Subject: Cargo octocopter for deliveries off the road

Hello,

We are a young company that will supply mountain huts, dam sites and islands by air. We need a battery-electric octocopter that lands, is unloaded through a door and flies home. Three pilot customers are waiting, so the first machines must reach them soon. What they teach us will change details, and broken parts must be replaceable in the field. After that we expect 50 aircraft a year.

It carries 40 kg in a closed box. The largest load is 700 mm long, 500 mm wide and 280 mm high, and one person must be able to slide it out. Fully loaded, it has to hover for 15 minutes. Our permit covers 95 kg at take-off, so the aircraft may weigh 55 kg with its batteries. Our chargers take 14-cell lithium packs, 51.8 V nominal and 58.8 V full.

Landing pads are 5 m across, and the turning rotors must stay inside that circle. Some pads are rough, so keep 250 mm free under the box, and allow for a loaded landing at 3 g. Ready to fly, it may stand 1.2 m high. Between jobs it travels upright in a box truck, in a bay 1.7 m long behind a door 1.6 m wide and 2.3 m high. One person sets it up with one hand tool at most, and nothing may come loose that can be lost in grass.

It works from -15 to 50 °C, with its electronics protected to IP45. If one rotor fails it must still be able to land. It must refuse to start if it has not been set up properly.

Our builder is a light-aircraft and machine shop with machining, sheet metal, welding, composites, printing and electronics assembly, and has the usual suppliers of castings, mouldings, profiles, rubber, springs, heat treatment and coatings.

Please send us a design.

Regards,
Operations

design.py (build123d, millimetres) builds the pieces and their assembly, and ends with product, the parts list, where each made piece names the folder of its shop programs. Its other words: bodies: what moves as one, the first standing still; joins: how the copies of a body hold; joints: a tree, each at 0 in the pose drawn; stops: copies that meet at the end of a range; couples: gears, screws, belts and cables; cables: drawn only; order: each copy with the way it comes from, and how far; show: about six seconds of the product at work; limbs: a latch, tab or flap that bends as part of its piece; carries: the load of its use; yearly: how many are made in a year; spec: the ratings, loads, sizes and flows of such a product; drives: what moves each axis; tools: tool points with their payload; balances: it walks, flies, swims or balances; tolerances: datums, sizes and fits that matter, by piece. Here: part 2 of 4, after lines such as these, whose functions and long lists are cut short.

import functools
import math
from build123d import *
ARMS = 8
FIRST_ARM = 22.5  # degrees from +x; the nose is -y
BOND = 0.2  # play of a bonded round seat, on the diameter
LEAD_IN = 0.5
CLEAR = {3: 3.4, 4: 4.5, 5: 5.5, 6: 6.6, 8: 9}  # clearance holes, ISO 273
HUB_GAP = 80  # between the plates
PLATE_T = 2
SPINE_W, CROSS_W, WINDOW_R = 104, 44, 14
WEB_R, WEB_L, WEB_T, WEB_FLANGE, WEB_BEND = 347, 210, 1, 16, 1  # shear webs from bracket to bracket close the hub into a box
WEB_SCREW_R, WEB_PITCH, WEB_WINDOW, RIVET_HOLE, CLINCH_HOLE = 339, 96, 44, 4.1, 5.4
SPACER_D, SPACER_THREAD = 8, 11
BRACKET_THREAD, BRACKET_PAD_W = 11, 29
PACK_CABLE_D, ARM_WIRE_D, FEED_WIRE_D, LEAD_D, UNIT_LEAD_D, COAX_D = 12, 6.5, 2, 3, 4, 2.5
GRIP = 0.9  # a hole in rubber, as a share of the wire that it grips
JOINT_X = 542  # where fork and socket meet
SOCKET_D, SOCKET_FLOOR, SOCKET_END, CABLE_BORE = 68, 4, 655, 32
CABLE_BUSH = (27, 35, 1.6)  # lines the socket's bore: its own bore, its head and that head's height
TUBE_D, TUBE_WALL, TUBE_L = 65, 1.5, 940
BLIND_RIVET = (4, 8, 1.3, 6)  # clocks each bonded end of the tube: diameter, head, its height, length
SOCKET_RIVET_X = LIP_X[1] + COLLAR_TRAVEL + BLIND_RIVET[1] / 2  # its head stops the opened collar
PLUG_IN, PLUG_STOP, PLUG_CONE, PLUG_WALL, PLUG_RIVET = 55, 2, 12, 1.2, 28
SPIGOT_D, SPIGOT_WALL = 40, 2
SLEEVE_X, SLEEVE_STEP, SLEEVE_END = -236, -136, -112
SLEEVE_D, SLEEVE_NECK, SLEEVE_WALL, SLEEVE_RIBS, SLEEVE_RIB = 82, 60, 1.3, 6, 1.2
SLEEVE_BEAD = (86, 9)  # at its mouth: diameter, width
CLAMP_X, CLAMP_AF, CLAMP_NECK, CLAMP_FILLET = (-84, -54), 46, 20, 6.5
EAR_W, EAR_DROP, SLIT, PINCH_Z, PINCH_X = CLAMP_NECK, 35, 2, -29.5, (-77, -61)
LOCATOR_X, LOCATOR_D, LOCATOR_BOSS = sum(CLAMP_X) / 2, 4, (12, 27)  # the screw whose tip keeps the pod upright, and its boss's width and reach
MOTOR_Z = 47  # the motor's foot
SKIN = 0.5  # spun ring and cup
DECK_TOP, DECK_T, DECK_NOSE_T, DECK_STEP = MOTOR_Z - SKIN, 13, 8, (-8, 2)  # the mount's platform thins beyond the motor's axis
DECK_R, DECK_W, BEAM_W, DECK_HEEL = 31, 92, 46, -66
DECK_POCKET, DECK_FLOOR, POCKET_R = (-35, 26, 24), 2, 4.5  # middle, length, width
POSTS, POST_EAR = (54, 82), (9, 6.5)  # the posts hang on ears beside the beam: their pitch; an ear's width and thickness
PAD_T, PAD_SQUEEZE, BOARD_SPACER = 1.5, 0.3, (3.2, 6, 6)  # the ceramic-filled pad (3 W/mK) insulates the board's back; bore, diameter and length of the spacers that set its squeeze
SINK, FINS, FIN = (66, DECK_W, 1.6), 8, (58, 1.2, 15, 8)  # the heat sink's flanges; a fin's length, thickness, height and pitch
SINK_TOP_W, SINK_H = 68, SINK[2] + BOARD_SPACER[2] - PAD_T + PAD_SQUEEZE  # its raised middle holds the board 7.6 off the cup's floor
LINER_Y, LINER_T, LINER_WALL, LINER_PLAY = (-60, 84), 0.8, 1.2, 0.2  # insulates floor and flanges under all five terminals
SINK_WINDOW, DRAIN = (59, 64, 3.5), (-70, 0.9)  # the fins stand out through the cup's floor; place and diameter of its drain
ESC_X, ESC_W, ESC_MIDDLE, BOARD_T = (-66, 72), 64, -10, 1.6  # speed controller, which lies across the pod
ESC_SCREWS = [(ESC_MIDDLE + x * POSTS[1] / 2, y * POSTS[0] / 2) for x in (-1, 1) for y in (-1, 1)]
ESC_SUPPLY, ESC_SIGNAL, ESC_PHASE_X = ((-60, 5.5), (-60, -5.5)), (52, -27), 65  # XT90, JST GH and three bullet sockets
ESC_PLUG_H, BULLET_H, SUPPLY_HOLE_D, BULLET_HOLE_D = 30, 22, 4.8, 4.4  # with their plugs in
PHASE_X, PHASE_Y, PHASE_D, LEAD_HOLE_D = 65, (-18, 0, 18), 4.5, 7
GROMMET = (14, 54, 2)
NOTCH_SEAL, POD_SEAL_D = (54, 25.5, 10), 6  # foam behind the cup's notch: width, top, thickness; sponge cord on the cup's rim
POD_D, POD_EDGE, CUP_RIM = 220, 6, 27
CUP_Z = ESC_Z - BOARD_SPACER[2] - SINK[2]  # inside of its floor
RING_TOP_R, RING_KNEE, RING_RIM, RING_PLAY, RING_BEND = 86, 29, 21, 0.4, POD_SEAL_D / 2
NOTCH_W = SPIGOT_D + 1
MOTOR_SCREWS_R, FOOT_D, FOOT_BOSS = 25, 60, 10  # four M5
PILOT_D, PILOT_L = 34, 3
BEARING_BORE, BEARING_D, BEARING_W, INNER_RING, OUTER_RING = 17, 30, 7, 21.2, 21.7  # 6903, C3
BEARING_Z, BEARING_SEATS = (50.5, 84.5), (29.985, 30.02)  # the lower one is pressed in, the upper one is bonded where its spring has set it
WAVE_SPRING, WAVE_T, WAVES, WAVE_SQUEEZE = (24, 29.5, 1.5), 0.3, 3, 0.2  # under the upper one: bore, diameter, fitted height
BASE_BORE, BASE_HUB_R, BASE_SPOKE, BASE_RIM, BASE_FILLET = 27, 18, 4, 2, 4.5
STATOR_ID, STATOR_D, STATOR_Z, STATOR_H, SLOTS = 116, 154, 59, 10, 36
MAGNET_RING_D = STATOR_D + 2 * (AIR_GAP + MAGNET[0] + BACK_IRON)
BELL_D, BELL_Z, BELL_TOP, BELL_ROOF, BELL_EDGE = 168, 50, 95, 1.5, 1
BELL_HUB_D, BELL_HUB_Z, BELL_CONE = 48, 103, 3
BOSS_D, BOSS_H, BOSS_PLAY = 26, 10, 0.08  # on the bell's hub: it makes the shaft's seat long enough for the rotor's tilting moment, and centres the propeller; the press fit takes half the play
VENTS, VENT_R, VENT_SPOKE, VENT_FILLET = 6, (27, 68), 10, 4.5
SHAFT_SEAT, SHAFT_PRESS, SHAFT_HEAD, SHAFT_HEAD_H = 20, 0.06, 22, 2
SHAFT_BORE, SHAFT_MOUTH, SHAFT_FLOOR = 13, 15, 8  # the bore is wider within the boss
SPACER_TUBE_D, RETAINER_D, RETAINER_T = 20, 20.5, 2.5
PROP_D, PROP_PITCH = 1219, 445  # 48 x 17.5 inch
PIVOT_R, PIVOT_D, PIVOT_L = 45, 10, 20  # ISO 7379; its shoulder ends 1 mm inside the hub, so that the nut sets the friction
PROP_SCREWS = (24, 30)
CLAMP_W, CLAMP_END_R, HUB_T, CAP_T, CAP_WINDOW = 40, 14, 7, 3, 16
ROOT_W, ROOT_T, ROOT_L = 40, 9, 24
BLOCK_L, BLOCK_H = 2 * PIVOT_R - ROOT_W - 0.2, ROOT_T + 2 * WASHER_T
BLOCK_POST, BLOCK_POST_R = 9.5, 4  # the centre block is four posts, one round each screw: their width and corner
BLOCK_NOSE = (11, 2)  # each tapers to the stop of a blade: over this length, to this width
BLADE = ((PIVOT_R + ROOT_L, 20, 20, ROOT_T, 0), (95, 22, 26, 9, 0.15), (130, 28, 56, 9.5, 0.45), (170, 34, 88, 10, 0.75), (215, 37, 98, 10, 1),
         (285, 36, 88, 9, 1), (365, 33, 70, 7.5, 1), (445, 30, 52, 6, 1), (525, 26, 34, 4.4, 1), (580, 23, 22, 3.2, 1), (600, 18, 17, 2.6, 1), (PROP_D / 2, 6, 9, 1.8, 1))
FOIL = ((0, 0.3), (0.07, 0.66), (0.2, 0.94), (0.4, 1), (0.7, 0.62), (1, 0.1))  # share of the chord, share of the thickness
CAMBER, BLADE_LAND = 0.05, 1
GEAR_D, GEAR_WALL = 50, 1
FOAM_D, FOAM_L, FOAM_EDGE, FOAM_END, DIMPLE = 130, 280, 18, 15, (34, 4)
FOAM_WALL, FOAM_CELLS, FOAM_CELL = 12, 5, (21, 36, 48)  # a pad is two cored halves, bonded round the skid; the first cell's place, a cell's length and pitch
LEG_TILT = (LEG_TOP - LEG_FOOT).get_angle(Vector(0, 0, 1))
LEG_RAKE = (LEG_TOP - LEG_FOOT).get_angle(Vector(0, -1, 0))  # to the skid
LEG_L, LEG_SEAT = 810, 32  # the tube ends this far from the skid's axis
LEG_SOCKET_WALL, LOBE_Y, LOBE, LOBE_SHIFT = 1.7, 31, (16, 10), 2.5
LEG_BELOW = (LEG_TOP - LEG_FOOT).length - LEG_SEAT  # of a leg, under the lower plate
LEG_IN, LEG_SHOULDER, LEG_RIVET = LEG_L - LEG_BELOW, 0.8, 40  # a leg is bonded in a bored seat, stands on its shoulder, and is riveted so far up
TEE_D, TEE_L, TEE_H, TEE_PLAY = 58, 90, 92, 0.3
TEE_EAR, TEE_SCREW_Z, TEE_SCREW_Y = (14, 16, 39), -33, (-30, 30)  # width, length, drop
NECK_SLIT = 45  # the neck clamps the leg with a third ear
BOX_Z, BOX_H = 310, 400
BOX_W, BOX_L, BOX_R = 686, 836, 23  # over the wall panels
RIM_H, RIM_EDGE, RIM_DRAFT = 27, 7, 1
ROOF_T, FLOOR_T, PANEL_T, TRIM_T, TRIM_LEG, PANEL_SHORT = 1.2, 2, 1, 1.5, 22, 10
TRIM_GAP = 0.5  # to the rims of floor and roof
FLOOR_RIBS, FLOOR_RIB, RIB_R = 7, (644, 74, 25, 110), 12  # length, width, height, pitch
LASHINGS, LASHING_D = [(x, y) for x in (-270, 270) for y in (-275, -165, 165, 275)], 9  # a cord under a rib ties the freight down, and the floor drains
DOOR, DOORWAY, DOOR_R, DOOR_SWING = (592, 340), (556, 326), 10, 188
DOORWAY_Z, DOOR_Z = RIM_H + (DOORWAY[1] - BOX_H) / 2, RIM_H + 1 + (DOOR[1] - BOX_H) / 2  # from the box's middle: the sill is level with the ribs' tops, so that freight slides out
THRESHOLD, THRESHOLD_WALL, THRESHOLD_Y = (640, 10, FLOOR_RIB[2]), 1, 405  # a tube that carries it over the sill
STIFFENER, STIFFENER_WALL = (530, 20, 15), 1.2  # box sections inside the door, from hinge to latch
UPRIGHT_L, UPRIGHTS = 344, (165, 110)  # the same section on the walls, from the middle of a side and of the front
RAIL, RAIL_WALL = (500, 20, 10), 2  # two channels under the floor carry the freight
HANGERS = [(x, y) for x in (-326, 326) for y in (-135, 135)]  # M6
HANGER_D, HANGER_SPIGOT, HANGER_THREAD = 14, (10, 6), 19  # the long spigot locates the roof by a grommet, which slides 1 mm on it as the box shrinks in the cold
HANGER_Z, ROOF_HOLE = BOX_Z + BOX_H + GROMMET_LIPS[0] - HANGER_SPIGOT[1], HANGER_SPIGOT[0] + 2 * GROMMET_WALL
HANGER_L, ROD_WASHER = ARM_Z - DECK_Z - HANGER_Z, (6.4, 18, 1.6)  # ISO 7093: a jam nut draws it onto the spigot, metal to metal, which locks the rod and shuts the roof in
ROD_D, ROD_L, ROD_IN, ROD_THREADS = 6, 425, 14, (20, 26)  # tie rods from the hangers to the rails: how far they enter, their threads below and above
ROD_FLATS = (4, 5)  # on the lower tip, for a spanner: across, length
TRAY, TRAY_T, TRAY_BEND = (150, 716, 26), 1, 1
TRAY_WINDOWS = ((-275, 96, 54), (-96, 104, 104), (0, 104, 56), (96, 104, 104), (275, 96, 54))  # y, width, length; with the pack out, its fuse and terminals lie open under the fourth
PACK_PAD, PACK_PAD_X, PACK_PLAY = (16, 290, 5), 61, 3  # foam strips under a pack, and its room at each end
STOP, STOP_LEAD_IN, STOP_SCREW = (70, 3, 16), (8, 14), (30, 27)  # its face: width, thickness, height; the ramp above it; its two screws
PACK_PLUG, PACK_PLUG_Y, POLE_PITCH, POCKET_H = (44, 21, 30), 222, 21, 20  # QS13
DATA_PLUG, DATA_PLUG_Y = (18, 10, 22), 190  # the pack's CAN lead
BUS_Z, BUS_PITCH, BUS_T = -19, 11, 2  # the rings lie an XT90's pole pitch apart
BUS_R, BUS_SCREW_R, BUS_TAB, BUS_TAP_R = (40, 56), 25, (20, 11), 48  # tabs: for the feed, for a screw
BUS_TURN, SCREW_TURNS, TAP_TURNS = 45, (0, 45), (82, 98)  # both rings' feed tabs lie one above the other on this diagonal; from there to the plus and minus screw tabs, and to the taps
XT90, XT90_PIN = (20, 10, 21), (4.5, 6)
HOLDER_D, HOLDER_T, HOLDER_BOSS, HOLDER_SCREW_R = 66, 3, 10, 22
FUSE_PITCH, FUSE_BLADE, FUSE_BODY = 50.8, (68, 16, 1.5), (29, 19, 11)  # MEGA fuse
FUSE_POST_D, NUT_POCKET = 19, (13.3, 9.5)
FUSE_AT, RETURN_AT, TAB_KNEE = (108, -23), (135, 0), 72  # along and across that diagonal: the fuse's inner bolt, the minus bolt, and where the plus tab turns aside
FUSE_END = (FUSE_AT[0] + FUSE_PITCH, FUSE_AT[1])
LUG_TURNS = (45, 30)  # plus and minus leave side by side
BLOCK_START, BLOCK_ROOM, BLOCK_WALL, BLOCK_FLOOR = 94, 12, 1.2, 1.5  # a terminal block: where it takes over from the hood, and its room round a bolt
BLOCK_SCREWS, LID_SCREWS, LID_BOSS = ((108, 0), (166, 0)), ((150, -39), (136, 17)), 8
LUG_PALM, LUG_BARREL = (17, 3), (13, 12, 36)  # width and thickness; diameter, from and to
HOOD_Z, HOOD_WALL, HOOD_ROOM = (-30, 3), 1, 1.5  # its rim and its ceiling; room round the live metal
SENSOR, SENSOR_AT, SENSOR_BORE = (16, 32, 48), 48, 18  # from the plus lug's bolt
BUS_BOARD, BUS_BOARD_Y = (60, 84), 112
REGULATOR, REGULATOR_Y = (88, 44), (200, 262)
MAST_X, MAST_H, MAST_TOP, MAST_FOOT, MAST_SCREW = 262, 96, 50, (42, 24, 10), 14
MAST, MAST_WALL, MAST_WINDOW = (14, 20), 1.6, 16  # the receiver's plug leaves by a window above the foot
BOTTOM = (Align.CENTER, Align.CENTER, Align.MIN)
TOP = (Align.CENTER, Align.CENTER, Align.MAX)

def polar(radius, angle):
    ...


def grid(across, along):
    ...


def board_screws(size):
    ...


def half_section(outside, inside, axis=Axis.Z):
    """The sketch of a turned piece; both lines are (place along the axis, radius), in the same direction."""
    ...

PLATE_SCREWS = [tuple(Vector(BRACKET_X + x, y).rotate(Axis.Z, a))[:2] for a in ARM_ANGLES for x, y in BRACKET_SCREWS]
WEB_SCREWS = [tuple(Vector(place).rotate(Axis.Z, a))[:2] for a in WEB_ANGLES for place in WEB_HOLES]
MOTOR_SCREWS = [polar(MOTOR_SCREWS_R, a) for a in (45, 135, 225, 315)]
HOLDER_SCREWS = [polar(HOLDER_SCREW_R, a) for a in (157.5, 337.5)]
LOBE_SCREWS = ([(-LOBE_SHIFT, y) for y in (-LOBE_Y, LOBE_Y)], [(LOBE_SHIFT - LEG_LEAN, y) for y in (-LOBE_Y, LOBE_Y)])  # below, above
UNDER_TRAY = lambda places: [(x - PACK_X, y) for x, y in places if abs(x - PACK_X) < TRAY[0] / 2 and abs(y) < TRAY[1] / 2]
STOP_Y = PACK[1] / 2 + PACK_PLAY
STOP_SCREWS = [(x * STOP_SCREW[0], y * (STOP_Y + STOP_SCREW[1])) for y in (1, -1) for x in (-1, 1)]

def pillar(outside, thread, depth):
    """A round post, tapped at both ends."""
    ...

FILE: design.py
def sleeve_profile():
    """From its mouth; every wall narrows toward the pod, for the draw."""
    step, end, w = SLEEVE_STEP - SLEEVE_X, SLEEVE_END - SLEEVE_X, SLEEVE_WALL
    r, bead, band, neck, hole = SLEEVE_D / 2, SLEEVE_BEAD[0] / 2, SLEEVE_BEAD[1], SLEEVE_NECK / 2, (SPIGOT_D + BOND) / 2
    outside = [(0, bead), (band, bead - 0.2), (band + 2, r + 0.5), (step - 1, r - 0.5), (step + 2, r - 2), (step + 9, neck + 0.3), (end - 1, neck), (end, neck - 1)]
    inside = [(0, bead - w), (band - 0.4, bead - 0.2 - w), (band + 1.6, r + 0.5 - w), (step - 1.4, r - 0.5 - w), (step + 1, r - 1.7 - w), (step + 8.2, neck + 0.3 - w), (end - w, neck - w), (end - w, hole), (end, hole)]
    return outside, inside


def make_pod_sleeve():
    reach, r = SLEEVE_STEP - SLEEVE_X - 2, SLEEVE_BEAD[0] / 2 - SLEEVE_WALL / 2
    with BuildPart(mode=Mode.PRIVATE) as rib:
        for x, inner, t in ((0, TUBE_D / 2 + 1.1, SLEEVE_RIB - 0.4), (reach + 12, TUBE_D / 2 - 0.05, SLEEVE_RIB + 1.6)):
            with BuildSketch(Plane.YZ.offset(x)):
                with Locations((0, (inner + r + 1) / 2)):
                    Rectangle(t, r + 1 - inner)
        loft()
        revolve(half_section([(s, radius - 0.5) for s, radius in sleeve_profile()[0]], [(0, 0), (SLEEVE_END - SLEEVE_X, 0)], Axis.X), Axis.X, mode=Mode.INTERSECT)
    with BuildPart() as sleeve:
        revolve(half_section(*sleeve_profile(), Axis.X), Axis.X)
        add([rib.part.rotate(Axis.X, k * 360 / SLEEVE_RIBS) for k in range(SLEEVE_RIBS)])
    return sleeve.part


def mount_section():
    """The extruded L, as (x, z): the platform, and the leg that becomes the clamp."""
    seat, nose, end = DECK_TOP - DECK_T, DECK_TOP - DECK_NOSE_T, DECK_R + 2
    return [(CLAMP_X[0], -EAR_DROP), (CLAMP_X[1], -EAR_DROP), (CLAMP_X[1], seat), (DECK_STEP[0], seat), (DECK_STEP[1], nose), (end, nose), (end, DECK_TOP), (DECK_HEEL, DECK_TOP), (CLAMP_X[0], seat + 2)]


def clamp_outline():
    """The clamp seen along the arm, with the platform above it."""
    with BuildSketch(mode=Mode.PRIVATE) as outline:
        RegularPolygon(CLAMP_AF / 2, 8, major_radius=False, rotation=22.5)
        Rectangle(CLAMP_NECK, DECK_TOP, align=(Align.CENTER, Align.MIN))
        Rectangle(CLAMP_NECK, EAR_DROP, align=(Align.CENTER, Align.MAX))
        with Locations((0, DECK_TOP - DECK_T / 2)):
            Rectangle(DECK_W, DECK_T)
        fillet([v for v in outline.vertices() if abs(abs(v.X) - CLAMP_NECK / 2) < 0.01 and v.Y > 1 - EAR_DROP], CLAMP_FILLET)
        flat = CLAMP_AF / 2 * math.tan(math.radians(22.5))
        width, reach = LOCATOR_BOSS
        Polygon((-CLAMP_AF / 2, -flat), (-CLAMP_AF / 2, flat), (-reach, width / 2), (-reach, -width / 2), align=None)
    return outline.sketch


def deck_plan():
    """A beam without holes from the clamp to the motor's seat, and four ears for the posts."""
    with BuildSketch(mode=Mode.PRIVATE) as plan:
        Rectangle(-CLAMP_X[0], BEAM_W, align=(Align.MAX, Align.CENTER))
        Circle(DECK_R)
        for x, y in grid(*POSTS):
            ear = Vector(x, y) - Vector(math.copysign(MOTOR_SCREWS[0][0], x), math.copysign(MOTOR_SCREWS[0][1], y))
            with Locations(Vector(x, y) - ear / 2):
                SlotCenterToCenter(ear.length, POST_EAR[0], rotation=math.degrees(math.atan2(ear.Y, ear.X)))
        fillet([v for v in plan.vertices() if v.X > CLAMP_X[1] and BEAM_W / 3 < abs(v.Y) < DECK_R], POCKET_R)
    return plan.sketch


def deck_pockets():
    """Each with its depth."""
    with BuildSketch(mode=Mode.PRIVATE) as register:
        Circle(PILOT_D / 2 + 0.02)
    with BuildSketch(mode=Mode.PRIVATE) as pocket:
        with Locations((DECK_POCKET[0], 0)):
            RectangleRounded(*DECK_POCKET[1:], POCKET_R)
    return (register.sketch, DECK_NOSE_T - DECK_FLOOR), (pocket.sketch, DECK_T - DECK_FLOOR)


def make_motor_mount():
    with BuildPart() as mount:
        with BuildSketch(Plane.XZ):
            Polygon(*mount_section(), align=None)
        extrude(amount=DECK_W / 2, both=True)
        with BuildSketch(Plane.YZ.offset(CLAMP_X[0])):
            Rectangle(2 * DECK_W, 2 * (DECK_TOP - 1))
            add(clamp_outline(), mode=Mode.SUBTRACT)
            Circle(SPIGOT_D / 2)
            Rectangle(SLIT, EAR_DROP + 1, align=(Align.CENTER, Align.MAX))
        extrude(amount=CLAMP_X[1] - CLAMP_X[0], mode=Mode.SUBTRACT)
        with BuildSketch(Plane.XY.offset(DECK_TOP)):
            Rectangle(2 * DECK_W, DECK_W)
            add(deck_plan(), mode=Mode.SUBTRACT)
            for places, d in ((MOTOR_SCREWS, CLEAR[5]), (grid(*POSTS), 3)):
                with Locations(*places):
                    Circle(d / 2)
        extrude(amount=-DECK_T, mode=Mode.SUBTRACT)
        for pocket, depth in deck_pockets():
            extrude(Pos(0, 0, DECK_TOP) * pocket, depth, dir=(0, 0, -1), mode=Mode.SUBTRACT)
        with Locations(*[(0, side * 2 * DECK_R, DECK_TOP - POST_EAR[1]) for side in (-1, 1)]):
            Box(DECK_W, 2 * DECK_R, DECK_T, align=TOP, mode=Mode.SUBTRACT)
        with Locations(Plane.XZ):
            with Locations((LOCATOR_X, 0, 0)):
                Cylinder(LOCATOR_D / 2, CLAMP_AF, align=BOTTOM, mode=Mode.SUBTRACT)
            with Locations(*[(x, PINCH_Z) for x in PINCH_X]):
                Cylinder(CLEAR[4] / 2, EAR_W, align=BOTTOM, mode=Mode.SUBTRACT)
                Cylinder(2, EAR_W, align=TOP, mode=Mode.SUBTRACT)
    return mount.part


def spun(line, bend):
    """The section of a spun shell: its inside as (r, z) with rounded bends, and one skin more outside."""
    out = 1 if line[0][1] > line[-1][1] else -1
    normals = [Vector(a[1] - b[1], b[0] - a[0]).normalized() * out for a, b in zip(line, line[1:])]
    mitres = [(a + b) / (1 + a.dot(b)) for a, b in zip([normals[0], *normals], [*normals, normals[-1]])]
    with BuildSketch(Plane.XZ, mode=Mode.PRIVATE) as section:
        with BuildLine():
            outer = [Vector(p) + m * SKIN for p, m in zip(line, mitres)]
            FilletPolyline(*line, radius=bend)
            FilletPolyline(*outer, radius=bend + SKIN)
            Line(line[0], outer[0])
            Line(line[-1], outer[-1])
        make_face()
    return section.sketch


RING_LINE = [(PILOT_D / 2 + 0.25, 0), (RING_TOP_R, 0), (POD_D / 2 + RING_PLAY, RING_KNEE - DECK_TOP), (POD_D / 2 + RING_PLAY, RING_RIM - DECK_TOP)]
CUP_LINE = [(4, 0), (POD_D / 2 - SKIN, 0), (POD_D / 2 - SKIN, CUP_RIM - CUP_Z)]  # the centre hole, for spinning, falls in the window


def make_pod_ring():
    with BuildPart() as ring:
        revolve(spun(RING_LINE, RING_BEND))
        with Locations(*MOTOR_SCREWS):
            Cylinder(CLEAR[5] / 2, 4, mode=Mode.SUBTRACT)
        with Locations(*[(PHASE_X, y) for y in PHASE_Y]):
            Cylinder(LEAD_HOLE_D / 2, 4, mode=Mode.SUBTRACT)
    return ring.part


def make_pod_cup():
    with BuildPart() as cup:
        revolve(spun(CUP_LINE, POD_EDGE))
        with BuildSketch():
            RectangleRounded(*SINK_WINDOW)
            with GridLocations(*POSTS, 2, 2):
                Circle(CLEAR[3] / 2)
            with Locations((DRAIN[0], 0)):
                Circle(DRAIN[1] / 2)
        extrude(amount=2, both=True, mode=Mode.SUBTRACT)
        with BuildSketch(Plane.YZ):
            with Locations((0, NOTCH_W - CUP_Z)):
                SlotCenterToCenter(2 * NOTCH_W, NOTCH_W, rotation=90)
        extrude(amount=-POD_D, mode=Mode.SUBTRACT)
    return cup.part


def make_lead_grommet():
    with BuildPart() as grommet:
        with BuildSketch():
            SlotOverall(GROMMET[1], GROMMET[0], rotation=90)
            with Locations(*[(0, y) for y in PHASE_Y]):
                Circle(GRIP * PHASE_D / 2, mode=Mode.SUBTRACT)
        extrude(amount=GROMMET[2])
    return grommet.part


def make_notch_seal():
    """Round the spigot, behind the cup's notch."""
    width, top, thickness = NOTCH_SEAL
    with BuildPart() as seal:
        with BuildSketch():
            Circle(width / 2)
            Rectangle(width, width, align=(Align.CENTER, Align.MIN))
            with Locations((0, top)):
                Rectangle(width, width, align=(Align.CENTER, Align.MIN), mode=Mode.SUBTRACT)
            Circle(SPIGOT_D / 2, mode=Mode.SUBTRACT)
        extrude(amount=thickness)
    return seal.part


def sink_section():
    """The extruded profile: a hat that stands on the cup's floor, with its fins downward."""
    _, width, wall = SINK
    with BuildSketch(mode=Mode.PRIVATE) as section:
        Rectangle(width, wall, align=(Align.CENTER, Align.MIN))
        Rectangle(SINK_TOP_W, SINK_H, align=(Align.CENTER, Align.MIN))
        Rectangle(SINK_TOP_W - 2 * wall, SINK_H - wall, align=(Align.CENTER, Align.MIN), mode=Mode.SUBTRACT)
        with Locations((0, SINK_H - wall)):
            with GridLocations(FIN[3], 0, FINS, 1):
                Rectangle(*FIN[1:3], align=(Align.CENTER, Align.MAX))
    return section.sketch


def make_heat_sink():
    with BuildPart() as sink:
        extrude(Plane.YZ * sink_section(), SINK[0] / 2, both=True)
        with GridLocations(FIN[0] + SINK[0], 0, 2, 1):  # the fins are cut back to pass the window
            Box(SINK[0], SINK[1], FIN[2], align=TOP, mode=Mode.SUBTRACT)
        with GridLocations(*POSTS, 2, 2):
            Hole(CLEAR[3] / 2)
    return sink.part


def make_thermal_pad():
    with BuildPart() as pad:
        with BuildSketch():
            RectangleRounded(SINK[0], SINK_TOP_W, 3)
        extrude(amount=PAD_T)
    return pad.part


def make_board_liner():
    """From the cup's floor; it is sealed to that and, all round, to the sink. It roofs the sink's flanges, shuts the hat's ends and holds the spacers."""
    width, length, ceiling = SINK[0] + 2 * LINER_PLAY, LINER_Y[1] - LINER_Y[0], SINK[2] + LINER_PLAY
    with BuildPart() as liner:
        with BuildSketch():
            with Locations((0, sum(LINER_Y) / 2)):
                RectangleRounded(width + 2 * LINER_WALL, length + 2 * LINER_WALL, 3)
        extrude(amount=ceiling + LINER_T)
        Box(width + 2 * LINER_WALL, SINK_TOP_W + 2 * (LINER_PLAY + LINER_WALL), SINK_H, align=BOTTOM)
        with BuildSketch():
            with Locations((0, sum(LINER_Y) / 2)):
                RectangleRounded(width, length, 3 - LINER_WALL)
        extrude(amount=ceiling, mode=Mode.SUBTRACT)
        Box(width, SINK_TOP_W + 2 * LINER_PLAY, SINK_H, align=BOTTOM, mode=Mode.SUBTRACT)
        with GridLocations(*POSTS, 2, 2):
            Cylinder(BOARD_SPACER[1] / 2 + LINER_PLAY, SINK_H, align=BOTTOM, mode=Mode.SUBTRACT)
    return liner.part


def board(width, length, screws, middle=(0, 0), pins=()):
    with BuildPart() as bare:
        with BuildSketch():
            with Locations(middle):
                RectangleRounded(width, length, 3)
            with Locations(*screws):
                Circle(1.6, mode=Mode.SUBTRACT)
            for places, d in pins:
                with Locations(*places):
                    Circle(d / 2, mode=Mode.SUBTRACT)
        extrude(amount=BOARD_T)
    return bare.part


def make_speed_controller():
    return board(ESC_X[1] - ESC_X[0], ESC_W, ESC_SCREWS, (sum(ESC_X) / 2, 0), ((ESC_SUPPLY, SUPPLY_HOLE_D), ([(ESC_PHASE_X, y) for y in PHASE_Y], BULLET_HOLE_D)))


# ================================================================ motor
def base_profile():
    """From its foot."""
    low, high = BEARING_Z[0] + BEARING_W - MOTOR_Z, BEARING_Z[1] - WAVE_SPRING[2] - MOTOR_Z
    seat, top, c = STATOR_Z - MOTOR_Z, BEARING_Z[1] + BEARING_W - MOTOR_Z, LEAD_IN
    tube, rim, tight, free = PILOT_D / 2, (STATOR_ID - 0.06) / 2, *(d / 2 for d in BEARING_SEATS)
    outside = [(-PILOT_L, tube - c), (c - PILOT_L, tube), (0, tube), (0, FOOT_D / 2), (seat - 2, FOOT_D / 2), (seat - 2, rim + 2), (seat, rim + 2), (seat, rim),
               (seat + STATOR_H - c, rim), (seat + STATOR_H, rim - c), (seat + STATOR_H, tube), (top - c, tube), (top, tube - c)]
    inside = [(-PILOT_L, tight + c), (c - PILOT_L, tight), (low, tight), (low, BASE_BORE / 2), (high, BASE_BORE / 2), (high, free), (top - c, free), (top, free + c)]
    return outside, inside


def base_windows():
    with BuildSketch(mode=Mode.PRIVATE) as windows:
        Circle(STATOR_ID / 2 - BASE_RIM)
        Circle(BASE_HUB_R, mode=Mode.SUBTRACT)
        with PolarLocations(0, 4, 45):
            Polygon((0, -FOOT_BOSS / 2), (FOOT_D / 2, -FOOT_BOSS / 2), (FOOT_D / 2 + 8, -BASE_SPOKE / 2), (STATOR_ID, -BASE_SPOKE / 2), (STATOR_ID, BASE_SPOKE / 2),
                    (FOOT_D / 2 + 8, BASE_SPOKE / 2), (FOOT_D / 2, FOOT_BOSS / 2), (0, FOOT_BOSS / 2), align=None, mode=Mode.SUBTRACT)
        fillet([v for v in windows.vertices() if not FOOT_D / 2 - 1 < math.hypot(v.X, v.Y) < FOOT_D / 2 + 2], BASE_FILLET)
    return windows.sketch


def make_stator_base():
    with BuildPart() as base:
        revolve(half_section(*base_profile()))
        extrude(base_windows(), STATOR_Z, dir=(0, 0, 1), mode=Mode.SUBTRACT)
        with Locations(*MOTOR_SCREWS):
            Cylinder(2.5, STATOR_Z + STATOR_H - MOTOR_Z, align=BOTTOM, mode=Mode.SUBTRACT)
    return base.part


def bell_profile():
    """From its rim."""
    top, hub, c = BELL_TOP - BELL_Z, BELL_HUB_Z - BELL_Z, LEAD_IN
    r, seat, stop = BELL_D / 2, (MAGNET_RING_D + 0.06) / 2, STATOR_Z + STATOR_H + 1 - BELL_Z
    boss, end = (BOSS_D - BOSS_PLAY) / 2, hub + BOSS_H
    outside = [(0, r - 0.3), (0.3, r), (top - BELL_EDGE, r), (top, r - BELL_EDGE), (top, VENT_R[1]), (top + BELL_CONE, BELL_HUB_D / 2), (hub - c, BELL_HUB_D / 2), (hub, BELL_HUB_D / 2 - c),
               (hub, boss), (end - c, boss), (end, boss - c)]
    inside = [(0, seat + 0.3), (0.3, seat), (stop, seat), (stop, seat - 0.4), (top - BELL_ROOF, seat - 0.4), (top - BELL_ROOF, SHAFT_SEAT / 2), (end - c, SHAFT_SEAT / 2), (end, SHAFT_SEAT / 2 + c)]
    return outside, inside


def bell_vents():
    with BuildSketch(mode=Mode.PRIVATE) as vents:
        Circle(VENT_R[1])
        Circle(VENT_R[0], mode=Mode.SUBTRACT)
        with PolarLocations(VENT_R[1] / 2, VENTS, 180 / VENTS):
            Rectangle(VENT_R[1] + 4, VENT_SPOKE, mode=Mode.SUBTRACT)
        fillet(vents.vertices(), VENT_FILLET)
    return vents.sketch


def make_motor_bell():
    with BuildPart() as bell:
        revolve(half_section(*bell_profile()))
        extrude(bell_vents(), BELL_HUB_Z, dir=(0, 0, 1), mode=Mode.SUBTRACT)
        with GridLocations(*PROP_SCREWS, 2, 2):
            Cylinder(2.5, BELL_HUB_Z, align=BOTTOM, mode=Mode.SUBTRACT)
    return bell.part


SHAFT_Z = BEARING_Z[0] + 0.3  # short of the lower bearing's face, so that the retainer clamps the rings


def shaft_profile():
    """From its lower end."""
    shoulder, hub, c = BEARING_Z[1] + BEARING_W - SHAFT_Z, BELL_HUB_Z - SHAFT_Z, LEAD_IN
    journal, seat, head = BEARING_BORE / 2 + 0.003, (SHAFT_SEAT + SHAFT_PRESS) / 2, hub + BOSS_H
    top = head + SHAFT_HEAD_H
    outside = [(0, journal - c), (c, journal), (shoulder, journal), (shoulder, seat - 0.3), (shoulder + 1, seat), (head, seat), (head, SHAFT_HEAD / 2), (top - c, SHAFT_HEAD / 2), (top, SHAFT_HEAD / 2 - c)]
    return outside, [(0, 3), (SHAFT_FLOOR, 3), (SHAFT_FLOOR, SHAFT_BORE / 2), (hub, SHAFT_BORE / 2), (hub, SHAFT_MOUTH / 2), (top, SHAFT_MOUTH / 2)]


def make_rotor_shaft():
    with BuildPart() as shaft:
        revolve(half_section(*shaft_profile()))
    return shaft.part


def ring_profile(bore, d, length, c=0.3):
    return [(0, d / 2 - c), (c, d / 2), (length - c, d / 2), (length, d / 2 - c)], [(0, bore / 2), (length, bore / 2)]


BEARING_SPACER = (BEARING_BORE + 0.2, SPACER_TUBE_D, BEARING_Z[1] - BEARING_Z[0] - BEARING_W)
RETAINER = (CLEAR[6], RETAINER_D, RETAINER_T, 0.15)


def make_bearing_spacer():
    with BuildPart() as spacer:
        revolve(half_section(*ring_profile(*BEARING_SPACER)))
    return spacer.part


def make_shaft_retainer():
    with BuildPart() as retainer:
        revolve(half_section(*ring_profile(*RETAINER)))
    return retainer.part


# ================================================================ propeller
def clamp_plan():
    with BuildSketch(mode=Mode.PRIVATE) as plan:
        x, y = BLOCK_L / 2, CLAMP_W / 2
        angle = math.atan2(y, x - PIVOT_R) - math.acos(CLAMP_END_R / math.hypot(x - PIVOT_R, y))
        tx, ty = PIVOT_R + CLAMP_END_R * math.cos(angle), CLAMP_END_R * math.sin(angle)
        Polygon((tx, -ty), (tx, ty), (x, y), (-x, y), (-tx, ty), (-tx, -ty), (-x, -y), (x, -y), align=None)
        with Locations((-PIVOT_R, 0), (PIVOT_R, 0)):
            Circle(CLAMP_END_R)
    return plan.sketch


def centre_block():
    """Its ends stop the folded blades."""
    with BuildSketch(mode=Mode.PRIVATE) as block:
        x, y, heel = BLOCK_L / 2, CLAMP_W / 2, (PROP_SCREWS[0] - BLOCK_POST) / 2
        Polygon((heel, y), (heel, y - BLOCK_POST), (x - BLOCK_NOSE[0], y - BLOCK_POST), (x, y - BLOCK_NOSE[1]), (x, y), align=None)
        fillet(block.vertices().group_by(Axis.X)[0], BLOCK_POST_R)
        mirror(about=Plane.YZ)
        mirror(about=Plane.XZ)
    return block.sketch


def make_propeller_hub():
    with BuildPart() as hub:
        extrude(clamp_plan(), HUB_T, dir=(0, 0, 1))
        extrude(centre_block(), HUB_T + BLOCK_H, dir=(0, 0, 1))
        Cylinder(BOSS_D / 2, HUB_T + BLOCK_H, align=BOTTOM, mode=Mode.SUBTRACT)
        Cone(BOSS_D / 2 + LEAD_IN, BOSS_D / 2, LEAD_IN, align=BOTTOM, mode=Mode.SUBTRACT)
        with GridLocations(*PROP_SCREWS, 2, 2):
            Cylinder(CLEAR[5] / 2, HUB_T + BLOCK_H, align=BOTTOM, mode=Mode.SUBTRACT)
        with Locations((-PIVOT_R, 0, HUB_T), (PIVOT_R, 0, HUB_T)):
            Hole(PIVOT_D / 2, HUB_T)
    return hub.part


def make_propeller_cap():
    with BuildPart() as cap:
        extrude(clamp_plan(), CAP_T, dir=(0, 0, 1))
        with Locations((0, 0, CAP_T)):
            Hole(CAP_WINDOW / 2)
            with GridLocations(*PROP_SCREWS, 2, 2):
                Hole(CLEAR[5] / 2)
            with GridLocations(2 * PIVOT_R, 0, 2, 1):
                Hole(PIVOT_D / 2)
    return cap.part


def camber_point(row, share):
    """A point of the blade's mean line, from its pivot; share runs from the leading edge (0) to the trailing edge (1)."""
    radius, lead, trail, _, twist = row
    y = lead - share * (lead + trail)
    return Vector(radius - PIVOT_R, y, twist * (y * PROP_PITCH / (2 * math.pi * radius) + 4 * CAMBER * (lead + trail) * (share * (1 - share) - 0.15)))


def blade_section(row):
    blend = min(1, 2.5 * row[4])  # from the flat neck to the aerofoil
    half = [Vector(0, 0, max(BLADE_LAND, row[3] * (1 - blend * (1 - thick))) / 2) for _, thick in FOIL]
    upper, lower = ([camber_point(row, share) + h * side for (share, _), h in zip(FOIL, half)] for side in (1, -1))
    shares = [share for share, _ in FOIL]
    return Wire([Edge.make_spline(upper, parameters=shares), Edge.make_line(upper[-1], lower[-1]), Edge.make_spline(lower, parameters=shares), Edge.make_line(lower[0], upper[0])])


@functools.cache
def make_blade_ccw():
    """Bought: only a carbon shell is stiff enough in torsion at this size and mass. 126 N a rotor at 1,450 rpm, 240 N at 2,000."""
    with BuildPart() as blade:
        with BuildSketch():
            Circle(ROOT_W / 2)
            Rectangle(ROOT_L, ROOT_W, align=(Align.MIN, Align.CENTER))
            Circle(PIVOT_D / 2 + 0.03, mode=Mode.SUBTRACT)
        extrude(amount=ROOT_T / 2, both=True)
        add(Solid.make_loft([blade_section(row) for row in BLADE]))
    return blade.part


def make_blade_cw():
    with BuildPart() as blade:
        add(mirror(make_blade_ccw(), Plane.XZ, mode=Mode.PRIVATE))
    return blade.part


# ================================================================ landing gear
def leg_socket_section():
    with BuildSketch(mode=Mode.PRIVATE) as section:
        Circle((GEAR_D + BOND) / 2 + LEG_SOCKET_WALL)
        RectangleRounded(LOBE[0], 2 * LOBE_Y + LOBE[1], 3)
        Circle((GEAR_D + BOND) / 2 - LEG_SHOULDER, mode=Mode.SUBTRACT)
    return section.sketch


def make_leg_socket():
    """Along the leg, mitred at both ends to lie between the plates."""
    level = Rot(0, LEG_TILT, 0)
    with BuildPart() as socket:
        extrude(leg_socket_section(), 2 * HUB_GAP, both=True)
        with Locations(level):
            Box(4 * GEAR_D, 4 * GEAR_D, HUB_GAP, align=BOTTOM, mode=Mode.INTERSECT)
            with Locations(*LOBE_SCREWS[0]):
                Cylinder(2.5, BRACKET_THREAD, align=BOTTOM, mode=Mode.SUBTRACT)
            with Locations(*[(x, y, HUB_GAP) for x, y in LOBE_SCREWS[1]]):
                Cylinder(2.5, BRACKET_THREAD, align=TOP, mode=Mode.SUBTRACT)
        with Locations((0, 0, LEG_IN)):
            Cylinder((GEAR_D + BOND) / 2, 2 * HUB_GAP, align=TOP, mode=Mode.SUBTRACT)
        with Locations((0, 0, LEG_RIVET)):
            Cylinder(RIVET_HOLE / 2, GEAR_D, rotation=(0, 90, 0), align=BOTTOM, mode=Mode.SUBTRACT)
    return socket.part


NECK_EAR = Rot(90 - LEG_RAKE, 0, 0) * Pos(0, 0, TEE_H - TEE_EAR[1] / 2) * Rot(-90, 0, 0)
TEE_EARS = [*[Pos(0, y, 0) for y in TEE_SCREW_Y], NECK_EAR]


def make_skid_tee():
    """The skid runs along y; the leg leans toward -y."""
    bore, lean = (GEAR_D + TEE_PLAY) / 2, Rot(90 - LEG_RAKE, 0, 0)
    with BuildPart() as tee:
        Cylinder(TEE_D / 2, TEE_L, rotation=(90, 0, 0))
        with Locations(lean):
            Cylinder(TEE_D / 2 - 0.5, TEE_H, align=BOTTOM)
        with Locations(*TEE_EARS):
            Box(*TEE_EAR, align=TOP)
        Cylinder(bore, TEE_L, rotation=(90, 0, 0), mode=Mode.SUBTRACT)
        with Locations(lean * Pos(0, 0, LEG_SEAT)):
            Cylinder(bore, TEE_H, align=BOTTOM, mode=Mode.SUBTRACT)
        Box(SLIT, TEE_L, TEE_EAR[2], align=TOP, mode=Mode.SUBTRACT)
        with Locations(lean * Pos(0, 0, TEE_H - NECK_SLIT)):
            Box(SLIT, TEE_D, TEE_H, align=(Align.CENTER, Align.MAX, Align.MIN), mode=Mode.SUBTRACT)
        with Locations(*[ear * Pos(0, 0, TEE_SCREW_Z) for ear in TEE_EARS]):
            Cylinder(CLEAR[4] / 2, TEE_D, rotation=(0, 90, 0), mode=Mode.SUBTRACT)
    return tee.part


def pad_body():
    """The outside of a whole pad, from its mouth."""
    with BuildPart(mode=Mode.PRIVATE) as body:
        Cylinder(FOAM_D / 2, FOAM_L, align=BOTTOM)
        fillet(body.edges().filter_by(GeomType.CIRCLE), FOAM_EDGE)
    return body.part

def make_skid_pad():
    """One half, on the side of +x."""
    first, length, pitch = FOAM_CELL
    with BuildPart() as pad:
        add(pad_body())
        Cylinder(GEAR_D / 2, FOAM_L - FOAM_END, align=BOTTOM, mode=Mode.SUBTRACT)
        with Locations(*[(0, 0, first + k * pitch) for k in range(FOAM_CELLS)]):
            Cylinder(FOAM_D / 2 - FOAM_WALL, length, align=BOTTOM, mode=Mode.SUBTRACT)
        with Locations((0, 0, FOAM_L)):
            Cone(DIMPLE[0] / 2 - DIMPLE[1], DIMPLE[0] / 2, DIMPLE[1], align=TOP, mode=Mode.SUBTRACT)
        split(bisect_by=Plane.YZ)
    return pad.part


# ================================================================ cargo box
def tray_body(grow, z0, z1, wall):
    """A drafted, round-edged block: the inside of a roof or floor, or with grow its outside."""
    flare = lambda z: grow + (z - wall - RIM_EDGE) * math.tan(math.radians(RIM_DRAFT))
    with BuildPart(mode=Mode.PRIVATE) as block:
        for z in (z0, z1):
            with BuildSketch(Plane.XY.offset(z)):
                RectangleRounded(BOX_W + 2 * flare(z), BOX_L + 2 * flare(z), BOX_R + flare(z))
        loft(ruled=True)
        fillet(block.edges().group_by(Axis.Z)[0], RIM_EDGE + grow)
    return block.part


def floor_body(grow, top):
    """The same block with the floor's ribs pressed into it."""
    length, width, height, pitch = FLOOR_RIB
    level = FLOOR_T - grow
    with BuildPart(mode=Mode.PRIVATE) as rib:
        for z in (0, height):
            with BuildSketch(Plane.XY.offset(level + z)):
                inset = z - level * math.tan(math.radians(22.5))
                SlotOverall(length - 2 * inset, width - 2 * inset)
        loft(ruled=True)
    with BuildPart(mode=Mode.PRIVATE) as block:
        add(tray_body(grow, level, top, FLOOR_T))
        with GridLocations(0, pitch, 1, FLOOR_RIBS):
            add(rib.part, mode=Mode.SUBTRACT)
        feet = [edge for hole in block.faces().sort_by(Axis.Z)[0].inner_wires() for edge in hole.edges()]
        fillet(feet, RIB_R - level)
        fillet(block.edges().filter_by_position(Axis.Z, level + height - 0.1, level + height + 0.1).filter_by(Plane.XY), RIB_R + level)
    return block.part


def make_box_floor():
    with BuildPart() as floor:
        add(floor_body(FLOOR_T, RIM_H))
        add(floor_body(0, RIM_H + 1), mode=Mode.SUBTRACT)
        with Locations(*LASHINGS):
            Cylinder(LASHING_D / 2, 3 * FLOOR_T, mode=Mode.SUBTRACT)
        with Locations(*HANGERS):
            Cylinder(CLEAR[ROD_D] / 2, 3 * FLOOR_T, mode=Mode.SUBTRACT)
    return floor.part


def make_box_roof():
    with BuildPart() as roof:
        add(tray_body(ROOF_T, 0, RIM_H, ROOF_T))
        add(tray_body(0, ROOF_T, RIM_H + 1, ROOF_T), mode=Mode.SUBTRACT)
        with Locations(*HANGERS):
            Cylinder(ROOF_HOLE / 2, 3 * ROOF_T, mode=Mode.SUBTRACT)
    return roof.part


def panel(width, opening=None):
    with BuildPart() as wall:
        with BuildSketch():
            Rectangle(width - 2 * BOX_R, BOX_H - 2 * PANEL_SHORT)
            if opening:
                with Locations((0, DOORWAY_Z)):
                    RectangleRounded(*opening, DOOR_R, mode=Mode.SUBTRACT)
        extrude(amount=PANEL_T)
    return wall.part


def make_side_panel():
    return panel(BOX_L)


def make_front_panel():
    return panel(BOX_W)


def make_door_frame():
    return panel(BOX_W, DOORWAY)


def make_box_door():
    with BuildPart() as door:
        with BuildSketch():
            RectangleRounded(*DOOR, DOOR_R)
        extrude(amount=TRIM_T)
    return door.part


def stiffener_section():
    with BuildSketch(mode=Mode.PRIVATE) as section:
        RectangleRounded(*STIFFENER[1:], 2)
        offset(amount=-STIFFENER_WALL, mode=Mode.SUBTRACT)
    return section.sketch


def make_door_stiffener():
    with BuildPart() as stiffener:
        extrude(stiffener_section(), STIFFENER[0] / 2, both=True, dir=(0, 0, 1))
    return stiffener.part


def make_wall_stiffener():
    with BuildPart() as stiffener:
        extrude(stiffener_section(), UPRIGHT_L / 2, both=True, dir=(0, 0, 1))
    return stiffener.part


def make_threshold():
    with BuildPart() as threshold:
        with BuildSketch(Plane.YZ):
            Rectangle(*THRESHOLD[1:])
            Rectangle(*(size - 2 * THRESHOLD_WALL for size in THRESHOLD[1:]), mode=Mode.SUBTRACT)
        extrude(amount=THRESHOLD[0] / 2, both=True)
    return threshold.part


def trim_section():
    """Round the centre of the box's corner."""
    with BuildSketch(mode=Mode.PRIVATE) as section:
        Circle(BOX_R + TRIM_T)
        Circle(BOX_R, mode=Mode.SUBTRACT)
        Rectangle(2 * BOX_R, 2 * BOX_R, align=Align.MIN, mode=Mode.INTERSECT)
        with Locations((BOX_R + TRIM_T / 2, -TRIM_LEG / 2)):
            Rectangle(TRIM_T, TRIM_LEG)
        with Locations((-TRIM_LEG / 2, BOX_R + TRIM_T / 2)):
            Rectangle(TRIM_LEG, TRIM_T)
    return section.sketch


def make_corner_trim():
    with BuildPart() as trim:
        extrude(trim_section(), BOX_H - 2 * (RIM_H + TRIM_GAP), dir=(0, 0, 1))
    return trim.part


def make_cargo_rail():
    """A channel along x, with its back at z = 0."""
    length, width, height = RAIL
    with BuildPart() as rail:
        Box(*RAIL, align=BOTTOM)
        with Locations((0, 0, RAIL_WALL)):
            Box(length, width - 2 * RAIL_WALL, height, align=BOTTOM, mode=Mode.SUBTRACT)
        with Locations(*[(y, 0) for _, y in HANGERS[:2]]):
            Hole(CLEAR[ROD_D] / 2)
    return rail.part


def make_tie_rod():
    with BuildPart() as rod:
        Cylinder(ROD_D / 2, ROD_L, align=BOTTOM)
        chamfer(rod.edges().filter_by(GeomType.CIRCLE), LEAD_IN)
        with GridLocations(0, ROD_FLATS[0] + ROD_D, 1, 2):
            Box(ROD_D, ROD_D, ROD_FLATS[1], align=BOTTOM, mode=Mode.SUBTRACT)
    return rod.part


def hanger_profile():
    r, spigot, length = HANGER_D / 2, HANGER_SPIGOT[0] / 2, HANGER_SPIGOT[1]
    return [(0, spigot - LEAD_IN), (LEAD_IN, spigot), (length, spigot), (length, r), (HANGER_L - LEAD_IN, r), (HANGER_L, r - LEAD_IN)]


def make_box_hanger():
    return pillar(hanger_profile(), ROD_D, HANGER_THREAD)


# ================================================================ batteries, distributor, avionics
def tray_holes():
    with BuildSketch(mode=Mode.PRIVATE) as holes:
        for y, width, length in TRAY_WINDOWS:
            with Locations((0, y)):
                RectangleRounded(width, length, WINDOW_R)
        for y, plug in ((PACK_PLUG_Y, PACK_PLUG), (DATA_PLUG_Y, DATA_PLUG)):
            with GridLocations(0, 2 * y, 1, 2):
                SlotOverall(*plug[:2])
        for places, d in ((UNDER_TRAY(PLATE_SCREWS), CLEAR[5]), (UNDER_TRAY(WEB_SCREWS), CLEAR[4]), (STOP_SCREWS, 4)):
            with Locations(*places):
                Circle(d / 2)
    return holes.sketch


def make_battery_tray():
    width, length, height = TRAY
    with BuildPart() as tray:
        with BuildSketch(Plane.XZ):
            RectangleRounded(width, 2 * height, TRAY_BEND + TRAY_T, align=(Align.CENTER, Align.MIN))
            with Locations((0, height)):
                RectangleRounded(width - 2 * TRAY_T, 2 * (height - TRAY_T), TRAY_BEND, mode=Mode.SUBTRACT)
                Rectangle(width, height, align=(Align.CENTER, Align.MIN), mode=Mode.SUBTRACT)
        extrude(amount=length / 2, both=True)
        extrude(tray_holes(), TRAY_T, dir=(0, 0, 1), mode=Mode.SUBTRACT)
    return tray.part


def make_battery_pad():
    with BuildPart() as pad:
        with BuildSketch():
            RectangleRounded(*PACK_PAD[:2], 3)
        extrude(amount=PACK_PAD[2])
    return pad.part


def make_battery_stop():
    """Its ramp leads the pack down to its face at y = 0; the pockets take the sockets for the pack's power and data."""
    (width, wall, height), (run, rise) = STOP, STOP_LEAD_IN
    bosses, pocket = [Vector(side * STOP_SCREW[0], STOP_SCREW[1]) for side in (-1, 1)], Vector(0, PACK_PLUG_Y - STOP_Y)
    with BuildPart() as stop:
        with BuildSketch(Plane.YZ):
            Polygon((0, 0), (wall, 0), (wall, height), (wall + run, height + rise), (run, height + rise), (0, height), align=None)
        extrude(amount=width / 2, both=True)
        with BuildSketch():
            for boss in bosses:
                for end in (Vector(boss.X, 1), pocket + Vector(math.copysign(PACK_PLUG[0] / 2 + 1, boss.X), 0)):
                    with Locations((boss + end) / 2):
                        Rectangle((end - boss).length, 2, rotation=math.degrees(math.atan2(*tuple(end - boss)[1::-1])))
            with Locations(*bosses):
                Circle(4.5)
                Circle(1.35, mode=Mode.SUBTRACT)
        extrude(amount=height)
        with BuildSketch():
            with Locations(pocket):
                RectangleRounded(PACK_PLUG[0] + 5, PACK_PLUG[1] + 5, 3)
                RectangleRounded(PACK_PLUG[0] + BOND, PACK_PLUG[1] + BOND, 2, mode=Mode.SUBTRACT)
            with Locations((0, DATA_PLUG_Y - STOP_Y)):
                Rectangle(2, PACK_PLUG_Y - DATA_PLUG_Y - PACK_PLUG[1] / 2 - 1, align=(Align.CENTER, Align.MIN))
                RectangleRounded(DATA_PLUG[0] + 4, DATA_PLUG[1] + 4, 3)
                RectangleRounded(DATA_PLUG[0] + BOND, DATA_PLUG[1] + BOND, 2, mode=Mode.SUBTRACT)
        extrude(amount=POCKET_H)
    return stop.part


def strip(points, width):
    """A band with round ends through those points."""
    with BuildSketch(mode=Mode.PRIVATE) as band:
        for a, b in zip(points, points[1:]):
            run = Vector(b) - Vector(a)
            with Locations(Vector(a) + run / 2):
                SlotCenterToCenter(run.length, width, rotation=math.degrees(math.atan2(run.Y, run.X)))
    return band.sketch


FEED_TABS = ([(BUS_R[0], 0), (TAB_KNEE, 0), FUSE_AT], [(BUS_R[0], 0), RETURN_AT])  # plus, minus
BUS_LEVELS = [BUS_Z + side * BUS_PITCH / 2 - BUS_T / 2 for side in (1, -1)]  # undersides: plus, minus
LUG_SEATS = [Pos(*place, level + BUS_T) * Rot(0, 0, turn) for place, level, turn in zip((FUSE_END, RETURN_AT), (BUS_LEVELS[0] + FUSE_BLADE[2], BUS_LEVELS[1]), LUG_TURNS)]
SENSOR_SEAT = Pos(*FUSE_END, BLOCK_FLOOR - HUB_GAP / 2) * Rot(0, 0, LUG_TURNS[0]) * Pos(SENSOR_AT, 0, 0)


def busbar(tab, screw_turn):
    """A ring with a feed tab for each pack outside, two screw tabs inside, and a notch for the pin of each arm's socket."""
    with BuildPart() as bar:
        with BuildSketch():
            Circle(BUS_R[1])
            with PolarLocations(0, 2):
                add(strip(tab, BUS_TAB[0]))
            Circle(BUS_R[0], mode=Mode.SUBTRACT)
            with PolarLocations((BUS_R[0] + BUS_SCREW_R) / 2, 2, screw_turn):
                SlotCenterToCenter(BUS_R[0] - BUS_SCREW_R, BUS_TAB[1])
            with PolarLocations(BUS_R[1], ARMS, FIRST_ARM):
                Rectangle(2 * XT90_PIN[1], XT90_PIN[0] + 0.1, mode=Mode.SUBTRACT)
            for places, d in (([tab[-1], -Vector(tab[-1])], CLEAR[8]), ([polar(BUS_SCREW_R, screw_turn + half) for half in (0, 180)], 4), ([polar(BUS_TAP_R, turn) for turn in TAP_TURNS], FEED_WIRE_D)):
                with Locations(*places):
                    Circle(d / 2, mode=Mode.SUBTRACT)
        extrude(amount=BUS_T)
    return bar.part


def make_busbar():
    return busbar(FEED_TABS[0], SCREW_TURNS[0])


def make_return_busbar():
    return busbar(FEED_TABS[1], SCREW_TURNS[1])


def make_busbar_holder():
    with BuildPart() as holder:
        Cylinder(HOLDER_D / 2, HOLDER_T, align=BOTTOM)
        posts = [(polar(BUS_SCREW_R, BUS_TURN + turn + half), level + HUB_GAP / 2) for turn, level in zip(SCREW_TURNS, BUS_LEVELS) for half in (0, 180)]
        for place, height in posts + [(place, HOOD_Z[1] + HUB_GAP / 2) for place in HOLDER_SCREWS]:
            with Locations(place):
                Cylinder(HOLDER_BOSS / 2, height, align=BOTTOM)
            with Locations((*place, height)):
                Hole(1.35, 11)
        with Locations(*HOLDER_SCREWS):
            Cylinder(1.35, 11, align=BOTTOM, mode=Mode.SUBTRACT)
        Cylinder(SPACER_D / 2 + 1, HOLDER_T, align=BOTTOM, mode=Mode.SUBTRACT)
    return holder.part


def hood_plan(grow):
    """Round both rings and their tabs, up to the terminal blocks."""
    with BuildSketch(mode=Mode.PRIVATE) as plan:
        Circle(BUS_R[1] + grow)
        with PolarLocations(0, 2):
            add([strip(tab, BUS_TAB[0] + 2 * grow) for tab in FEED_TABS])
        Rectangle(2 * (BLOCK_START - LEAD_IN), 4 * BUS_R[1], mode=Mode.INTERSECT)
    return plan.sketch


def make_busbar_hood():
    """Keeps hands and dropped tools off the rings. It stays on for life: all that is bolted lies outside it, in the terminal blocks."""
    rim, ceiling = HOOD_Z
    with BuildPart() as hood:
        extrude(Pos(0, 0, rim) * hood_plan(HOOD_ROOM + HOOD_WALL), ceiling + HOOD_WALL - rim, dir=(0, 0, 1))
        extrude(Pos(0, 0, rim) * hood_plan(HOOD_ROOM), ceiling - rim, dir=(0, 0, 1), mode=Mode.SUBTRACT)
        with Locations((0, 0, rim)):
            with PolarLocations(BUS_R[1] + HOOD_ROOM, ARMS, FIRST_ARM):
                Box(XT90[1], XT90[1] + 1, BUS_Z + XT90[2] / 2 + 0.5 - rim, align=BOTTOM, mode=Mode.SUBTRACT)
        with Locations((0, 0, ceiling + HOOD_WALL)):
            Hole(SPACER_D / 2 + 1, HOOD_WALL)
            with Locations(*[Vector(place).rotate(Axis.Z, -BUS_TURN) for place in HOLDER_SCREWS], *[polar(BUS_TAP_R, turn) for turn in TAP_TURNS]):
                Hole(2, HOOD_WALL)
    return hood.part


def block_plan(grow, bosses=False):
    """Round the three bolts of one pack; open toward the hood. It follows the plus tab, and so leaves room to pull the next arm's plug."""
    room = BLOCK_ROOM + grow
    with BuildSketch(mode=Mode.PRIVATE) as plan:
        Polygon((BLOCK_START, FUSE_AT[1] * (BLOCK_START - TAB_KNEE) / (FUSE_AT[0] - TAB_KNEE)), FUSE_AT, FUSE_END, RETURN_AT, (BLOCK_START, RETURN_AT[1]), align=None)
        offset(amount=room)
        if bosses:
            with Locations(*LID_SCREWS):
                Circle(LID_BOSS / 2)
        with Locations((BLOCK_START, 0)):
            Rectangle(FUSE_END[0], FUSE_END[0], align=(Align.MIN, Align.CENTER), mode=Mode.INTERSECT)
    return plan.sketch


def make_terminal_block():
    """From the lower plate at the hub's centre. Its posts hold the nuts, so that each joint is tightened from above with one key; its windows keep the lugs from turning."""
    height, sensor = HOOD_Z[1] + HUB_GAP / 2, Pos(0, 0, HUB_GAP / 2 - BLOCK_FLOOR) * SENSOR_SEAT
    posts = ((FUSE_AT, BUS_LEVELS[0]), (FUSE_END, BUS_LEVELS[0] + BUS_T), (RETURN_AT, BUS_LEVELS[1]))
    with BuildPart() as block:
        extrude(block_plan(BLOCK_WALL, True), height, dir=(0, 0, 1))
        extrude(Pos(0, 0, BLOCK_FLOOR) * block_plan(0), height, dir=(0, 0, 1), mode=Mode.SUBTRACT)
        with Locations(sensor):  # a foot for the current sensor
            Box(SENSOR_AT, SENSOR[1] - 8, BLOCK_FLOOR, align=(Align.MAX, Align.CENTER, Align.MIN))
            Box(*SENSOR[:2], BLOCK_FLOOR, align=BOTTOM)
        for place, level in posts:
            with Locations(place):
                Cylinder(FUSE_POST_D / 2, level + HUB_GAP / 2, align=BOTTOM)
            with Locations((*place, BLOCK_FLOOR)):
                Cylinder(CLEAR[8] / 2, height, align=BOTTOM, mode=Mode.SUBTRACT)
            with BuildSketch(Plane.XY.offset(level + HUB_GAP / 2)):
                with Locations(place):
                    RegularPolygon(NUT_POCKET[0] / 2, 6, major_radius=False)
            extrude(amount=-NUT_POCKET[1], mode=Mode.SUBTRACT)
        with Locations(*BLOCK_SCREWS):
            Cylinder(LID_BOSS / 2, 11, align=BOTTOM)
            Cylinder(1.35, 9.5, align=BOTTOM, mode=Mode.SUBTRACT)
        with Locations(*[(*place, height) for place in LID_SCREWS]):
            Hole(1.35, 11)
        with Locations(*[Pos(0, 0, HUB_GAP / 2 - LEAD_IN) * seat * Pos(LUG_PALM[0] / 2 - 1, 0, 0) for seat in LUG_SEATS]):
            Box(LUG_BARREL[2], LUG_PALM[0] + 1, LUG_BARREL[0] + 2, align=(Align.MIN, Align.CENTER, Align.MIN), mode=Mode.SUBTRACT)
    return block.part


def make_terminal_lid():
    with BuildPart() as lid:
        extrude(block_plan(BLOCK_WALL, True), BLOCK_WALL, dir=(0, 0, 1))
        with Locations(*LID_SCREWS):
            Hole(2)
    return lid.part


def make_regulator():
    return board(*REGULATOR, board_screws(REGULATOR))


def make_bus_hub():
    return board(*BUS_BOARD, board_screws(BUS_BOARD))


def make_antenna_mast():
    inside, foot = [size - 2 * MAST_WALL for size in MAST], MAST_FOOT[2]
    with BuildPart() as mast:
        with BuildSketch():
            SlotOverall(*MAST_FOOT[:2])
        extrude(amount=foot)
        Box(*MAST, MAST_H, align=BOTTOM)
        with Locations((0, 0, MAST_H)):
            Cylinder(MAST_TOP / 2, 2, align=TOP)
        with Locations((0, 0, foot)):
            Box(*inside, MAST_H, align=BOTTOM, mode=Mode.SUBTRACT)
            Box(inside[0], MAST[1], MAST_WINDOW, align=(Align.CENTER, Align.MIN, Align.MIN), mode=Mode.SUBTRACT)
        with Locations((-MAST_SCREW, 0, foot), (MAST_SCREW, 0, foot)):
            Hole(1.35, foot)
    return mast.part


# ================================================================ bought parts
SCREW_HEADS = {"ISO4762": {3: (5.5, 3, 2.5), 4: (7, 4, 3), 5: (8.5, 5, 4), 6: (10, 6, 5), 8: (13, 8, 6)},
               "ISO7380": {3: (5.7, 1.65, 2), 4: (7.6, 2.2, 2.5), 5: (9.5, 2.75, 3), 6: (10.5, 3.3, 4), 8: (14, 4.4, 5)}}  # diameter, height, key


@functools.cache
def make_screw(standard, d, length):
    head, height, key = SCREW_HEADS[standard][d]
    crown = [(0.9 * height, head / 2), (height, 0.45 * head)] if standard == "ISO4762" else [(0.15 * height, head / 2), (0.55 * height, 0.42 * head), (height, 0.62 * key)]
    with BuildPart() as screw:
        revolve(half_section([(-length, 0.38 * d), (0.12 * d - length, d / 2), (0, d / 2), (0, head / 2), *crown], [(-length, 0), (height, 0)]))
        with BuildSketch(Plane.XY.offset(height)):
            RegularPolygon(key / 2, 6, major_radius=False)
        extrude(amount=-0.55 * height, mode=Mode.SUBTRACT)
    return screw.part


def make_tapping_screw():
    """TAPPING 3.5x9.5"""
    with BuildPart() as screw:
        revolve(half_section([(-9.5, 0.35), (-6.7, 1.75), (0, 1.75), (0, 3.3), (1.7, 3.3), (2.9, 2.25)], [(-9.5, 0), (2.9, 0)]))
    return screw.part


def make_lock_nut(d):
    """ISO 10511"""
    flats, hexagon, height = {4: (7, 3.2, 5), 6: (10, 5.2, 7), 8: (13, 6.8, 9.2)}[d]
    with BuildPart() as nut:
        with BuildSketch():
            RegularPolygon(flats / 2, 6, major_radius=False)
        extrude(amount=hexagon)
        with Locations((0, 0, hexagon)):
            Cone(0.47 * flats, 0.4 * flats, height - hexagon, align=BOTTOM)
        Cylinder(d / 2, height, align=BOTTOM, mode=Mode.SUBTRACT)
    return nut.part


def make_jam_nut():
    """ISO 4032 M6"""
    with BuildPart() as nut:
        with BuildSketch():
            RegularPolygon(5, 6, major_radius=False)
            Circle(ROD_D / 2, mode=Mode.SUBTRACT)
        extrude(amount=5.2)
    return nut.part


def make_tube(bore, d, length):
    with BuildPart() as tube:
        Cylinder(d / 2, length, align=BOTTOM)
        Cylinder(bore / 2, length, align=BOTTOM, mode=Mode.SUBTRACT)
    return tube.part


def make_arm_tube():
    """Cut to length, with a rivet hole near each end, both on one line."""
    with BuildPart() as tube:
        add(make_tube(TUBE_D - 2 * TUBE_WALL, TUBE_D, TUBE_L))
        with Locations((0, 0, SOCKET_RIVET_X - JOINT_X - SOCKET_FLOOR), (0, 0, TUBE_L - PLUG_RIVET)):
            Cylinder(RIVET_HOLE / 2, TUBE_D, rotation=(90, 0, 0), align=BOTTOM, mode=Mode.SUBTRACT)
    return tube.part


def make_leg_tube():
    """Cut to length, with a rivet hole."""
    with BuildPart() as tube:
        add(make_tube(GEAR_D - 2 * GEAR_WALL, GEAR_D, LEG_L))
        with Locations((0, 0, LEG_BELOW + LEG_RIVET)):
            Cylinder(RIVET_HOLE / 2, GEAR_D, rotation=(0, 90, 0), align=BOTTOM, mode=Mode.SUBTRACT)
    return tube.part


def make_rivet():
    """RIVET 4x3, as set."""
    grip = PLATE_T + WEB_T
    with BuildPart() as rivet:
        revolve(half_section([(-grip - 2.4, 0.5), (-grip - 1.5, 2.5), (-grip, 3.5), (-grip, 2), (0, 2), (0, 3.5), (1.5, 2.5), (2.4, 0.5)], [(-grip - 2.4, 0), (2.4, 0)]))
    return rivet.part


def make_blind_rivet():
    _, head, height, length = BLIND_RIVET
    with BuildPart() as rivet:
        revolve(half_section([(-length, RIVET_HOLE / 2), (0, RIVET_HOLE / 2), (0, head / 2), (height / 2, head / 2), (height, head / 4)], [(-length, 0), (height, 0)]))
    return rivet.part


def make_clinch_nut():
    """CLINCH M4"""
    with BuildPart() as nut:
        revolve(half_section([(-0.9, CLINCH_HOLE / 2), (0, CLINCH_HOLE / 2), (0, 3.95), (2, 3.95)], [(-0.9, 2), (2, 2)]))
    return nut.part


def make_cable_bush():
    bore, head, height = CABLE_BUSH
    with BuildPart() as bush:
        revolve(half_section([(-height, head / 2), (0, head / 2), (0, CABLE_BORE / 2), (SOCKET_FLOOR + height, CABLE_BORE / 2)], [(-height, bore / 2), (SOCKET_FLOOR + height, bore / 2)]))
        fillet(bush.edges().filter_by(GeomType.CIRCLE).sort_by(SortBy.RADIUS)[:2], height)
    return bush.part


def make_wave_spring():
    swing = (WAVE_SPRING[2] + WAVE_SQUEEZE - WAVE_T) / 2
    rims = [Edge.make_spline([(*polar(d / 2, angle), swing * (1 + math.cos(math.radians(WAVES * angle)))) for angle in range(0, 360, 15)], periodic=True) for d in WAVE_SPRING[:2]]
    with BuildPart() as spring:
        add(Solid.extrude(Face.make_surface_from_curves(*rims), (0, 0, WAVE_T)))
    return spring.part
